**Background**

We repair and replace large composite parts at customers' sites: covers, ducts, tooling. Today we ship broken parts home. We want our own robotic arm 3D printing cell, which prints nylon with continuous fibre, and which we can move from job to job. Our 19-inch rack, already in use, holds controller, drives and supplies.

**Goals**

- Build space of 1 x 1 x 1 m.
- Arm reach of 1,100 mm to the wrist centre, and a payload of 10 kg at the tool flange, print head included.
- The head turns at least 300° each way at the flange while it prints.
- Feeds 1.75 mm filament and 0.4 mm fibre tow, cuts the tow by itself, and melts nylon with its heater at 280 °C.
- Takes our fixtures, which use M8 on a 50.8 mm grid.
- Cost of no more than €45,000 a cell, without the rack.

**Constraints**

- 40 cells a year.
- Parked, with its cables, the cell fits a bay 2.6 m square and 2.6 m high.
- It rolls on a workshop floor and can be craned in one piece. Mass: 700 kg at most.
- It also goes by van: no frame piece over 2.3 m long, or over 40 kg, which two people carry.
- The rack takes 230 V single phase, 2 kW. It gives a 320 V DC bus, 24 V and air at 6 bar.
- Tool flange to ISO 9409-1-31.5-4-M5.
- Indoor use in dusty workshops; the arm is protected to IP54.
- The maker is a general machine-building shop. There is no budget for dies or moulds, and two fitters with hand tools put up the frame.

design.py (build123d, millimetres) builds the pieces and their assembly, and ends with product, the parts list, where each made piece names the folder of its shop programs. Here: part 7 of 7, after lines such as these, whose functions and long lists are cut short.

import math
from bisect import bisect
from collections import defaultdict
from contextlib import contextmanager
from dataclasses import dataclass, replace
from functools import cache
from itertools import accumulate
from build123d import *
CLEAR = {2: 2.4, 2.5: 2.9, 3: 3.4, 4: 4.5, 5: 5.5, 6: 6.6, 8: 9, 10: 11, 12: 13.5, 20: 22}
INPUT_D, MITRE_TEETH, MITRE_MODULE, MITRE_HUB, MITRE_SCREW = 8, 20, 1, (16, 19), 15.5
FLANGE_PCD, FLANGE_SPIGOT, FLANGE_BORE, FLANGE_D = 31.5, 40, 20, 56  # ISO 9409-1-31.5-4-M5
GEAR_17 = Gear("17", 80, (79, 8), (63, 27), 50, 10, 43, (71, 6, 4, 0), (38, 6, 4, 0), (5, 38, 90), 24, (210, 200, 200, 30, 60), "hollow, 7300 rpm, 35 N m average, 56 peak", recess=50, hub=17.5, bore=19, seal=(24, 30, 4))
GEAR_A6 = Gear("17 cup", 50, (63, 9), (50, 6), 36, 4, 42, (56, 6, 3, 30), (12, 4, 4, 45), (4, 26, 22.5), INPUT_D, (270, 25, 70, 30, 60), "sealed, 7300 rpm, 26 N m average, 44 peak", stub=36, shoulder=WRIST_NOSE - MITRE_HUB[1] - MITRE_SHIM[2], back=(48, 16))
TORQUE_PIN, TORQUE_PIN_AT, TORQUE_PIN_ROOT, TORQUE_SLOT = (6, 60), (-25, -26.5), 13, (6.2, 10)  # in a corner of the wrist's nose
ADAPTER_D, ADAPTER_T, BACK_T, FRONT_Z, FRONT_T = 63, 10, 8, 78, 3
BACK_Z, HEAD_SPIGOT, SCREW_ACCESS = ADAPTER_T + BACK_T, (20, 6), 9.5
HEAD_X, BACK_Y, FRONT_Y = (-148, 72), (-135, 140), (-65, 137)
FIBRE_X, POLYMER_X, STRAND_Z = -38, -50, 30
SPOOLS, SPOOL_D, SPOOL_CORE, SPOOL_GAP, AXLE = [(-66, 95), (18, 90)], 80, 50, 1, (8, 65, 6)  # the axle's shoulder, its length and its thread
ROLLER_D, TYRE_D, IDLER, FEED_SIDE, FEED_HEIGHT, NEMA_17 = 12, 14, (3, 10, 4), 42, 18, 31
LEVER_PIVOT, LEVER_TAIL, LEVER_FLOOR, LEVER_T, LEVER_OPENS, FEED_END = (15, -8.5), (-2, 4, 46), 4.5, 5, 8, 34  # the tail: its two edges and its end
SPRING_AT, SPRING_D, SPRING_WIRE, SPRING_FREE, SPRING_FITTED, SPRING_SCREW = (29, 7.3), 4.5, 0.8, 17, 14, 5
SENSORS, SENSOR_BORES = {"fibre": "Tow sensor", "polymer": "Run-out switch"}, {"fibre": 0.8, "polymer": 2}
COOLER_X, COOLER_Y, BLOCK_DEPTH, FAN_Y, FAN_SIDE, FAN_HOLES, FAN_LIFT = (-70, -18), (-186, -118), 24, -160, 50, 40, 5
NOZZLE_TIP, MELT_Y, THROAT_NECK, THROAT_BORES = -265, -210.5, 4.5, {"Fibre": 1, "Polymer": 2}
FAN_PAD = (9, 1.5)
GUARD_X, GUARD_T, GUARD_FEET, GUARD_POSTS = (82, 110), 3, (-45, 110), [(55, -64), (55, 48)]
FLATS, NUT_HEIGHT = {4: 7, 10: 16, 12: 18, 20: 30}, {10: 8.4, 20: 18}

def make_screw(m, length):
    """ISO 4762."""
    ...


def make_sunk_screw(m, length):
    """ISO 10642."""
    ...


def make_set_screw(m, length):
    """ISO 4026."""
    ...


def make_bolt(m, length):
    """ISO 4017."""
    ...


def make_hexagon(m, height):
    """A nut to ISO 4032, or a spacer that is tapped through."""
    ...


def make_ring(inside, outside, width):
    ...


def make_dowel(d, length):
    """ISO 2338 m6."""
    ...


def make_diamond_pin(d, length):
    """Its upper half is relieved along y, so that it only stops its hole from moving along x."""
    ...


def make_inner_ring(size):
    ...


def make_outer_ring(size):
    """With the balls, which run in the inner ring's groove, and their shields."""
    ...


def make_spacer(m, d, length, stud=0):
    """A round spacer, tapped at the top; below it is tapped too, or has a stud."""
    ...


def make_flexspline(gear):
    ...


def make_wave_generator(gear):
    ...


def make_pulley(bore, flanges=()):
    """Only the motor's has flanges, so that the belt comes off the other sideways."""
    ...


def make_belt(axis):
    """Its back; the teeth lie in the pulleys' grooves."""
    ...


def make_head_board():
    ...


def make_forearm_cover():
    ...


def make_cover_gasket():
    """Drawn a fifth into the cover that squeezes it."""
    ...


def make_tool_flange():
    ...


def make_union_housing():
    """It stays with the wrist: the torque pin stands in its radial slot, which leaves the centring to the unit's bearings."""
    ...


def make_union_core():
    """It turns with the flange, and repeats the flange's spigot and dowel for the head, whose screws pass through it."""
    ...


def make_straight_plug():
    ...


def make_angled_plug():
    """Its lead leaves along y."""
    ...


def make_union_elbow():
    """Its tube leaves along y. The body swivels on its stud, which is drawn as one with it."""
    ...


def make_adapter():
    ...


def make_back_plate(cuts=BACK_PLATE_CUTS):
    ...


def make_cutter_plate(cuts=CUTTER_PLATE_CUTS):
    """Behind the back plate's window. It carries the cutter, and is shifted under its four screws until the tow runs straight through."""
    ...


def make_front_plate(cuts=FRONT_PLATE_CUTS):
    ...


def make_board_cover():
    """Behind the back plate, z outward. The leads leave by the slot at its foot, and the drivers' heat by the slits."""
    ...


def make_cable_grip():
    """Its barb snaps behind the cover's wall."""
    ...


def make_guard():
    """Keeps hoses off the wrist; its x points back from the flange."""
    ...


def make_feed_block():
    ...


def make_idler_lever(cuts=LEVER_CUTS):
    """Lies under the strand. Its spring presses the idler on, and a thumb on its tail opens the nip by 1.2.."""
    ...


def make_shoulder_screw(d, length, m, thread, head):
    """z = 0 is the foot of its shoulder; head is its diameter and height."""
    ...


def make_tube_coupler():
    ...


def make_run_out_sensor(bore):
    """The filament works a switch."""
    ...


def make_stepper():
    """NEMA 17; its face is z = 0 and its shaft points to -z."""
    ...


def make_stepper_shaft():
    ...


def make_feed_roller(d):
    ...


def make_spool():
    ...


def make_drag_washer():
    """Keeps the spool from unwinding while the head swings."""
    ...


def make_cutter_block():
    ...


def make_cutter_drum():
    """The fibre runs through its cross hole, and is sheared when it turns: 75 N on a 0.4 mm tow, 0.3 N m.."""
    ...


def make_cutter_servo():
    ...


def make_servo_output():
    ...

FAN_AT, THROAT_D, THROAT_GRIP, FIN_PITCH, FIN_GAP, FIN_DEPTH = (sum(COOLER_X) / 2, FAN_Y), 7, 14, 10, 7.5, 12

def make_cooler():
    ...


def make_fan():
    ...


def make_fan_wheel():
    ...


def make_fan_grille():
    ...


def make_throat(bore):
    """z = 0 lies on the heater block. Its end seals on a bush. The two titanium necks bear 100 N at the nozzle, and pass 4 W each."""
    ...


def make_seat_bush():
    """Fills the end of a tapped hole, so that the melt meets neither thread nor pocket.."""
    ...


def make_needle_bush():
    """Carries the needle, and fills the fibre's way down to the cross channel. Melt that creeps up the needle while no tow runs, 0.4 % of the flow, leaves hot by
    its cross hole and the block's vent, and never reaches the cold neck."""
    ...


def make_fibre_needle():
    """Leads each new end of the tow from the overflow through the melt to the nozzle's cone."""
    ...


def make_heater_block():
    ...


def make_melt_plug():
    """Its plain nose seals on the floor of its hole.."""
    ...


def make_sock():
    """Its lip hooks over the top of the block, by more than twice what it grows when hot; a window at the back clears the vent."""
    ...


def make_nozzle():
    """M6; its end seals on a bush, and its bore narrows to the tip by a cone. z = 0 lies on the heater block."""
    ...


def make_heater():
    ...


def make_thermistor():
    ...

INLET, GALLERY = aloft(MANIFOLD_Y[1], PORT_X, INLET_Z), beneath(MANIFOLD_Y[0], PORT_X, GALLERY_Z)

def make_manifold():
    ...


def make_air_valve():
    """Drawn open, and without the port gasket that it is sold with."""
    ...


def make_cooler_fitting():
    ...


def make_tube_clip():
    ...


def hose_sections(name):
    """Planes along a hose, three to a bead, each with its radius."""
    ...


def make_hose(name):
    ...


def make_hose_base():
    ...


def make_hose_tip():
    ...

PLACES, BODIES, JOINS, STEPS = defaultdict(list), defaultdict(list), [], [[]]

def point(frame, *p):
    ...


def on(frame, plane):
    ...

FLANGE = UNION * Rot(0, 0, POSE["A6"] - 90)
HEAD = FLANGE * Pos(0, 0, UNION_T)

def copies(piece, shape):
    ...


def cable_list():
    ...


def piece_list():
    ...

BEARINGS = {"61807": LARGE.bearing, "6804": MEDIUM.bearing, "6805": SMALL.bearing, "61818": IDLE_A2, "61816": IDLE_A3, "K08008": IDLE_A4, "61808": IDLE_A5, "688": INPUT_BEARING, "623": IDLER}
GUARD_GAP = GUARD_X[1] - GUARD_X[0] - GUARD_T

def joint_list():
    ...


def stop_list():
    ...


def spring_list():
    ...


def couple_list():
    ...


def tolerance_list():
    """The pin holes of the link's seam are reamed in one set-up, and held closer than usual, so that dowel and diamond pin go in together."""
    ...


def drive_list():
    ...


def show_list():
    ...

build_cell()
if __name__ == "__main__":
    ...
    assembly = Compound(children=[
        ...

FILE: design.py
        *copies("Flexspline 17 cup", make_flexspline(GEAR_A6)),  # Flexspline 17 cup
        *copies("Wave generator 17 cup", make_wave_generator(GEAR_A6)),  # Wave generator 17 cup
        *copies("Tool flange", make_tool_flange()),  # Tool flange
        *copies("Motor pulley", make_pulley(GEAR_17.shaft, flanges=(1, -1))),  # Motor pulley
        *copies("Input pulley", make_pulley(INPUT_D)),  # Input pulley
        *copies("Belt A5", make_belt("A5")),  # Belt A5
        *copies("Cover gasket", make_cover_gasket()),  # Cover gasket
        *copies("Forearm cover", make_forearm_cover()),  # Forearm cover
        *copies("Belt A6", make_belt("A6")),  # Belt A6
        *copies("Rotary union housing", make_union_housing()),  # Rotary union housing
        *copies("Rotary union core", make_union_core()),  # Rotary union core
        *copies("Union elbow", make_union_elbow()),  # Union elbow
        *copies("Union fitting", make_cooler_fitting()),  # Union fitting
        *copies("Angled plug", make_angled_plug()),  # Angled plug
        *copies("Straight plug", make_straight_plug()),  # Straight plug
        *copies("Adapter", make_adapter()),  # Adapter
        *copies("Back plate", make_back_plate()),  # Back plate
        *copies("Feed block", make_feed_block()),  # Feed block
        *copies("Idler lever", make_idler_lever()),  # Idler lever
        *copies("Pivot screw", make_shoulder_screw(4, LEVER_T + 0.1, 3, 4.3, (7, 3))),  # Pivot screw
        *copies("Idler spring", make_ring(SPRING_D - 2 * SPRING_WIRE, SPRING_D, SPRING_FITTED)),  # Idler spring
        *copies("Run-out switch", make_run_out_sensor(SENSOR_BORES["polymer"])),  # Run-out switch
        *copies("Tow sensor", make_run_out_sensor(SENSOR_BORES["fibre"])),  # Tow sensor
        *copies("Tube coupler", make_tube_coupler()),  # Tube coupler
        *copies("Bearing 623 inner", make_inner_ring(BEARINGS["623"])),  # Bearing 623 inner
        *copies("Bearing 623 outer", make_outer_ring(BEARINGS["623"])),  # Bearing 623 outer
        *copies("Stepper", make_stepper()),  # Stepper
        *copies("Stepper shaft", make_stepper_shaft()),  # Stepper shaft
        *copies("Fibre roller", make_feed_roller(TYRE_D)),  # Fibre roller
        *copies("Polymer roller", make_feed_roller(ROLLER_D)),  # Polymer roller
        *copies("Cutter plate", make_cutter_plate()),  # Cutter plate
        *copies("Cutter block", make_cutter_block()),  # Cutter block
        *copies("Cutter servo", make_cutter_servo()),  # Cutter servo
        *copies("Servo output", make_servo_output()),  # Servo output
        *copies("Cutter drum", make_cutter_drum()),  # Cutter drum
        *copies("Cooler", make_cooler()),  # Cooler
        *copies("Cooler fitting", make_cooler_fitting()),  # Cooler fitting
        *copies("Heater block", make_heater_block()),  # Heater block
        *copies("Heater", make_heater()),  # Heater
        *copies("Thermistor", make_thermistor()),  # Thermistor
        *copies("Melt plug", make_melt_plug()),  # Melt plug
        *copies("Needle bush", make_needle_bush()),  # Needle bush
        *copies("Seat bush", make_seat_bush()),  # Seat bush
        *copies("Fibre throat", make_throat(THROAT_BORES["Fibre"])),  # Fibre throat
        *copies("Polymer throat", make_throat(THROAT_BORES["Polymer"])),  # Polymer throat
        *copies("Fibre needle", make_fibre_needle()),  # Fibre needle
        *copies("Nozzle", make_nozzle()),  # Nozzle
        *copies("Sock", make_sock()),  # Sock
        *copies("Fan spacer", make_ring(CLEAR[3], 6, FAN_LIFT)),  # Fan spacer
        *copies("Fan", make_fan()),  # Fan
        *copies("Fan wheel", make_fan_wheel()),  # Fan wheel
        *copies("Fan grille", make_fan_grille()),  # Fan grille
        *copies("Fan pad", make_ring(CLEAR[3], *FAN_PAD)),  # Fan pad
        *copies("Head spacer", make_spacer(4, 8, FRONT_Z - BACK_Z)),  # Head spacer
        *copies("Head board", make_head_board()),  # Head board
        *copies("Board cover", make_board_cover()),  # Board cover
        *copies("Cable grip", make_cable_grip()),  # Cable grip
        *copies("Drag washer", make_drag_washer()),  # Drag washer
        *copies("Spool", make_spool()),  # Spool
        *copies("Spool axle", make_shoulder_screw(*AXLE, 7.5, (20, 6))),  # Spool axle
        *copies("Front plate", make_front_plate()),  # Front plate
        *copies("Manifold", make_manifold()),  # Manifold
        *copies("Gallery plug", make_set_screw(10, 6)),  # Gallery plug
        *copies("Air valve", make_air_valve()),  # Air valve
        *copies("Tube clip", make_tube_clip()),  # Tube clip
        *copies("Hose base", make_hose_base()),  # Hose base
        *copies("Left hose", make_hose("Left hose")),  # Left hose
        *copies("Hose tip", make_hose_tip()),  # Hose tip
        *copies("Inner hose", make_hose("Inner hose")),  # Inner hose
        *copies("Outer hose", make_hose("Outer hose")),  # Outer hose
        *copies("Spare hose", make_hose("Spare hose")),  # Spare hose
        *copies("Guard foot", make_spacer(4, 8, GUARD_X[0] - HEAD_X[1], 8)),  # Guard foot
        *copies("Guard", make_guard()),  # Guard
        *copies("Guard post", make_spacer(4, 8, GUARD_GAP)),  # Guard post
        *copies("Guard spacer", make_spacer(4, 8, GUARD_GAP, 8)),  # Guard spacer
        *copies("Bolt M10x20", make_bolt(10, 20)),  # Bolt M10x20
        *copies("Bolt M10x140", make_bolt(10, 140)),  # Bolt M10x140
        *copies("Dowel 3x10", make_dowel(3, 10)),  # Dowel 3x10
        *copies("Dowel 4x8", make_dowel(4, 8)),  # Dowel 4x8
        *copies("Dowel 5x12", make_dowel(5, 12)),  # Dowel 5x12
        *copies("Dowel 5x20", make_dowel(5, 20)),  # Dowel 5x20
        *copies("Dowel 6x16", make_dowel(6, 16)),  # Dowel 6x16
        *copies("Dowel 6x20", make_dowel(6, 20)),  # Dowel 6x20
        *copies("Dowel 6x60", make_dowel(*TORQUE_PIN)),  # Dowel 6x60
        *copies("Dowel 8x20", make_dowel(8, 20)),  # Dowel 8x20
        *copies("Diamond pin 6x20", make_diamond_pin(6, 20)),  # Diamond pin 6x20
        *copies("Diamond pin 8x20", make_diamond_pin(8, 20)),  # Diamond pin 8x20
        *copies("Dowel 12x40", make_dowel(12, 40)),  # Dowel 12x40
        *copies("Nut M20", make_hexagon(20, NUT_HEIGHT[20])),  # Nut M20
        *copies("Screw M3x6", make_screw(3, 6)),  # Screw M3x6
        *copies("Screw M3x8", make_screw(3, 8)),  # Screw M3x8
        *copies("Screw M3x12", make_screw(3, 12)),  # Screw M3x12
        *copies("Screw M3x14", make_screw(3, 14)),  # Screw M3x14
        *copies("Screw M3x25", make_screw(3, 25)),  # Screw M3x25
        *copies("Screw M3x30", make_screw(3, 30)),  # Screw M3x30
        *copies("Screw M4x8", make_screw(4, 8)),  # Screw M4x8
        *copies("Screw M4x10", make_screw(4, 10)),  # Screw M4x10
        *copies("Screw M4x12", make_screw(4, 12)),  # Screw M4x12
        *copies("Screw M4x14", make_screw(4, 14)),  # Screw M4x14
        *copies("Screw M4x16", make_screw(4, 16)),  # Screw M4x16
        *copies("Screw M4x20", make_screw(4, 20)),  # Screw M4x20
        *copies("Screw M4x25", make_screw(4, 25)),  # Screw M4x25
        *copies("Screw M5x8", make_screw(5, 8)),  # Screw M5x8
        *copies("Screw M5x30", make_screw(5, 30)),  # Screw M5x30
        *copies("Screw M5x75", make_screw(5, 75)),  # Screw M5x75
        *copies("Screw M6x25", make_screw(6, 25)),  # Screw M6x25
        *copies("Screw M6x30", make_screw(6, 30)),  # Screw M6x30
        *copies("Screw M6x35", make_screw(6, 35)),  # Screw M6x35
        *copies("Screw M6x60", make_screw(6, 60)),  # Screw M6x60
        *copies("Screw M8x25", make_screw(8, 25)),  # Screw M8x25
        *copies("Screw M8x30", make_screw(8, 30)),  # Screw M8x30
        *copies("Screw M10x30", make_screw(10, 30)),  # Screw M10x30
        *copies("Set screw M3x4", make_set_screw(3, 4)),  # Set screw M3x4
        *copies("Set screw M3x8", make_set_screw(3, 8)),  # Set screw M3x8
        *copies("Set screw M6x5", make_set_screw(6, 5)),  # Set screw M6x5
        *copies("Set screw M8x20", make_set_screw(8, 20)),  # Set screw M8x20
        *copies("Sunk screw M3x10", make_sunk_screw(3, 10)),  # Sunk screw M3x10
        *copies("Sunk screw M5x16", make_sunk_screw(5, 16)),  # Sunk screw M5x16
        *copies("Washer M10", make_ring(10.5, 20, 2)),  # Washer M10
    ])
    product = {
        "name": "Robotic 3D printing cell",
        "yearly": 40,
        "pieces": piece_list(),
        "bodies": dict(BODIES),
        "joins": JOINS,
        "joints": joint_list(),
        "stops": stop_list(),
        "springs": spring_list(),
        "couples": couple_list(),
        "drives": drive_list(),
        "tools": [{"on": "Tool flange-1", "at": point(FLANGE, 0, 0, 0), "payload_kg": 10}],
        # Supplies, all from the rack, where each has its breaker, and whose two-channel stop button, in series with the fence's gate switch, cuts the drives' contactors, the brakes' 24 V and the head's 24 V:
        #   320 V DC bus, 15 A: six servo drives, each by its own four cores of the motor cable (motor plug and socket) and its "A1 motor" to "A6 motor"
        #     cable and power plug to the stator; peak 11 A on A1 and A2 (6.6 A rated), 7 A on A3, 3.5 A on A4 to A6. Earth goes from the socket to bare studs on the base,
        #     the column, the connector plate and the post, and to a lug on each motor, which earths its link.
        #   24 V brake outputs, 0.5 A each: a pair in the same cables and plugs, which leaves the power socket for the brake.
        #   24 V logic, 0.5 A, and a clocked RS-422 link of 10 Mbit/s, which brings all six angles to the drives in 12 us: data cable, data socket, resolver board;
        #     this excites and reads the six resolvers by "A1 resolver" to "A6 resolver" and the signal plugs, and the contacts on the gauge and spare sockets.
        #   24 V tool supply, 6 A, three valve outputs and CAN: tool socket on the base, "tool" cable, socket on the forearm and valve block;
        #     from that socket, 24 V, ground and CAN go by the angled plug, the rotary union's four rings and the straight plug to the head board.
        #     The head board has its fuse, the two stepper drivers, three low-side switches (heater 3.3 A, air valve, fan), inputs for the thermistor and the run-out switch, 24 V and an input for the tow sensor, and 24 V and CAN for the cutter's servo.
        #   Air, 6 bar: fitting on the base, "air" tube, valve block, the rotary union's three ways; one tube to the head's manifold and hoses, two through the cooler.
        #     Each of the three is throttled to 40 l/min, so that the valves keep 5.8 bar when all blow.
        "cables": cable_list(),
        "tolerances": tolerance_list(),
        "order": STEPS[0],
        "show": show_list(),
        "spec": {
            "grams": 500000,  # the arm's 54 kg, and my estimate for frame, plate and head
            "volts": 320,  # the drives' bus; the rack takes 230 V
            "watts": 2000,
            "hot": {"Heater-1": 280},
            "flows": [
                {"of": "air", "bar": 6, "in": point(on(HEAD, INLET), 0, 0, 22), "out": point(on(HEAD, hose_sections("Inner hose")[-1][0]), 0, 0, 30), "bore": 2},
                {"of": "molten nylon", "in": point(HEAD, POLYMER_X, COOLER_Y[0] + THROAT_GRIP - 1, STRAND_Z), "out": point(HEAD, FIBRE_X, NOZZLE_TIP + 1, STRAND_Z), "bore": 0.8},
            ],
            "mates": [["Tool flange-1", f"PCD {FLANGE_PCD}"]],
        },
    }
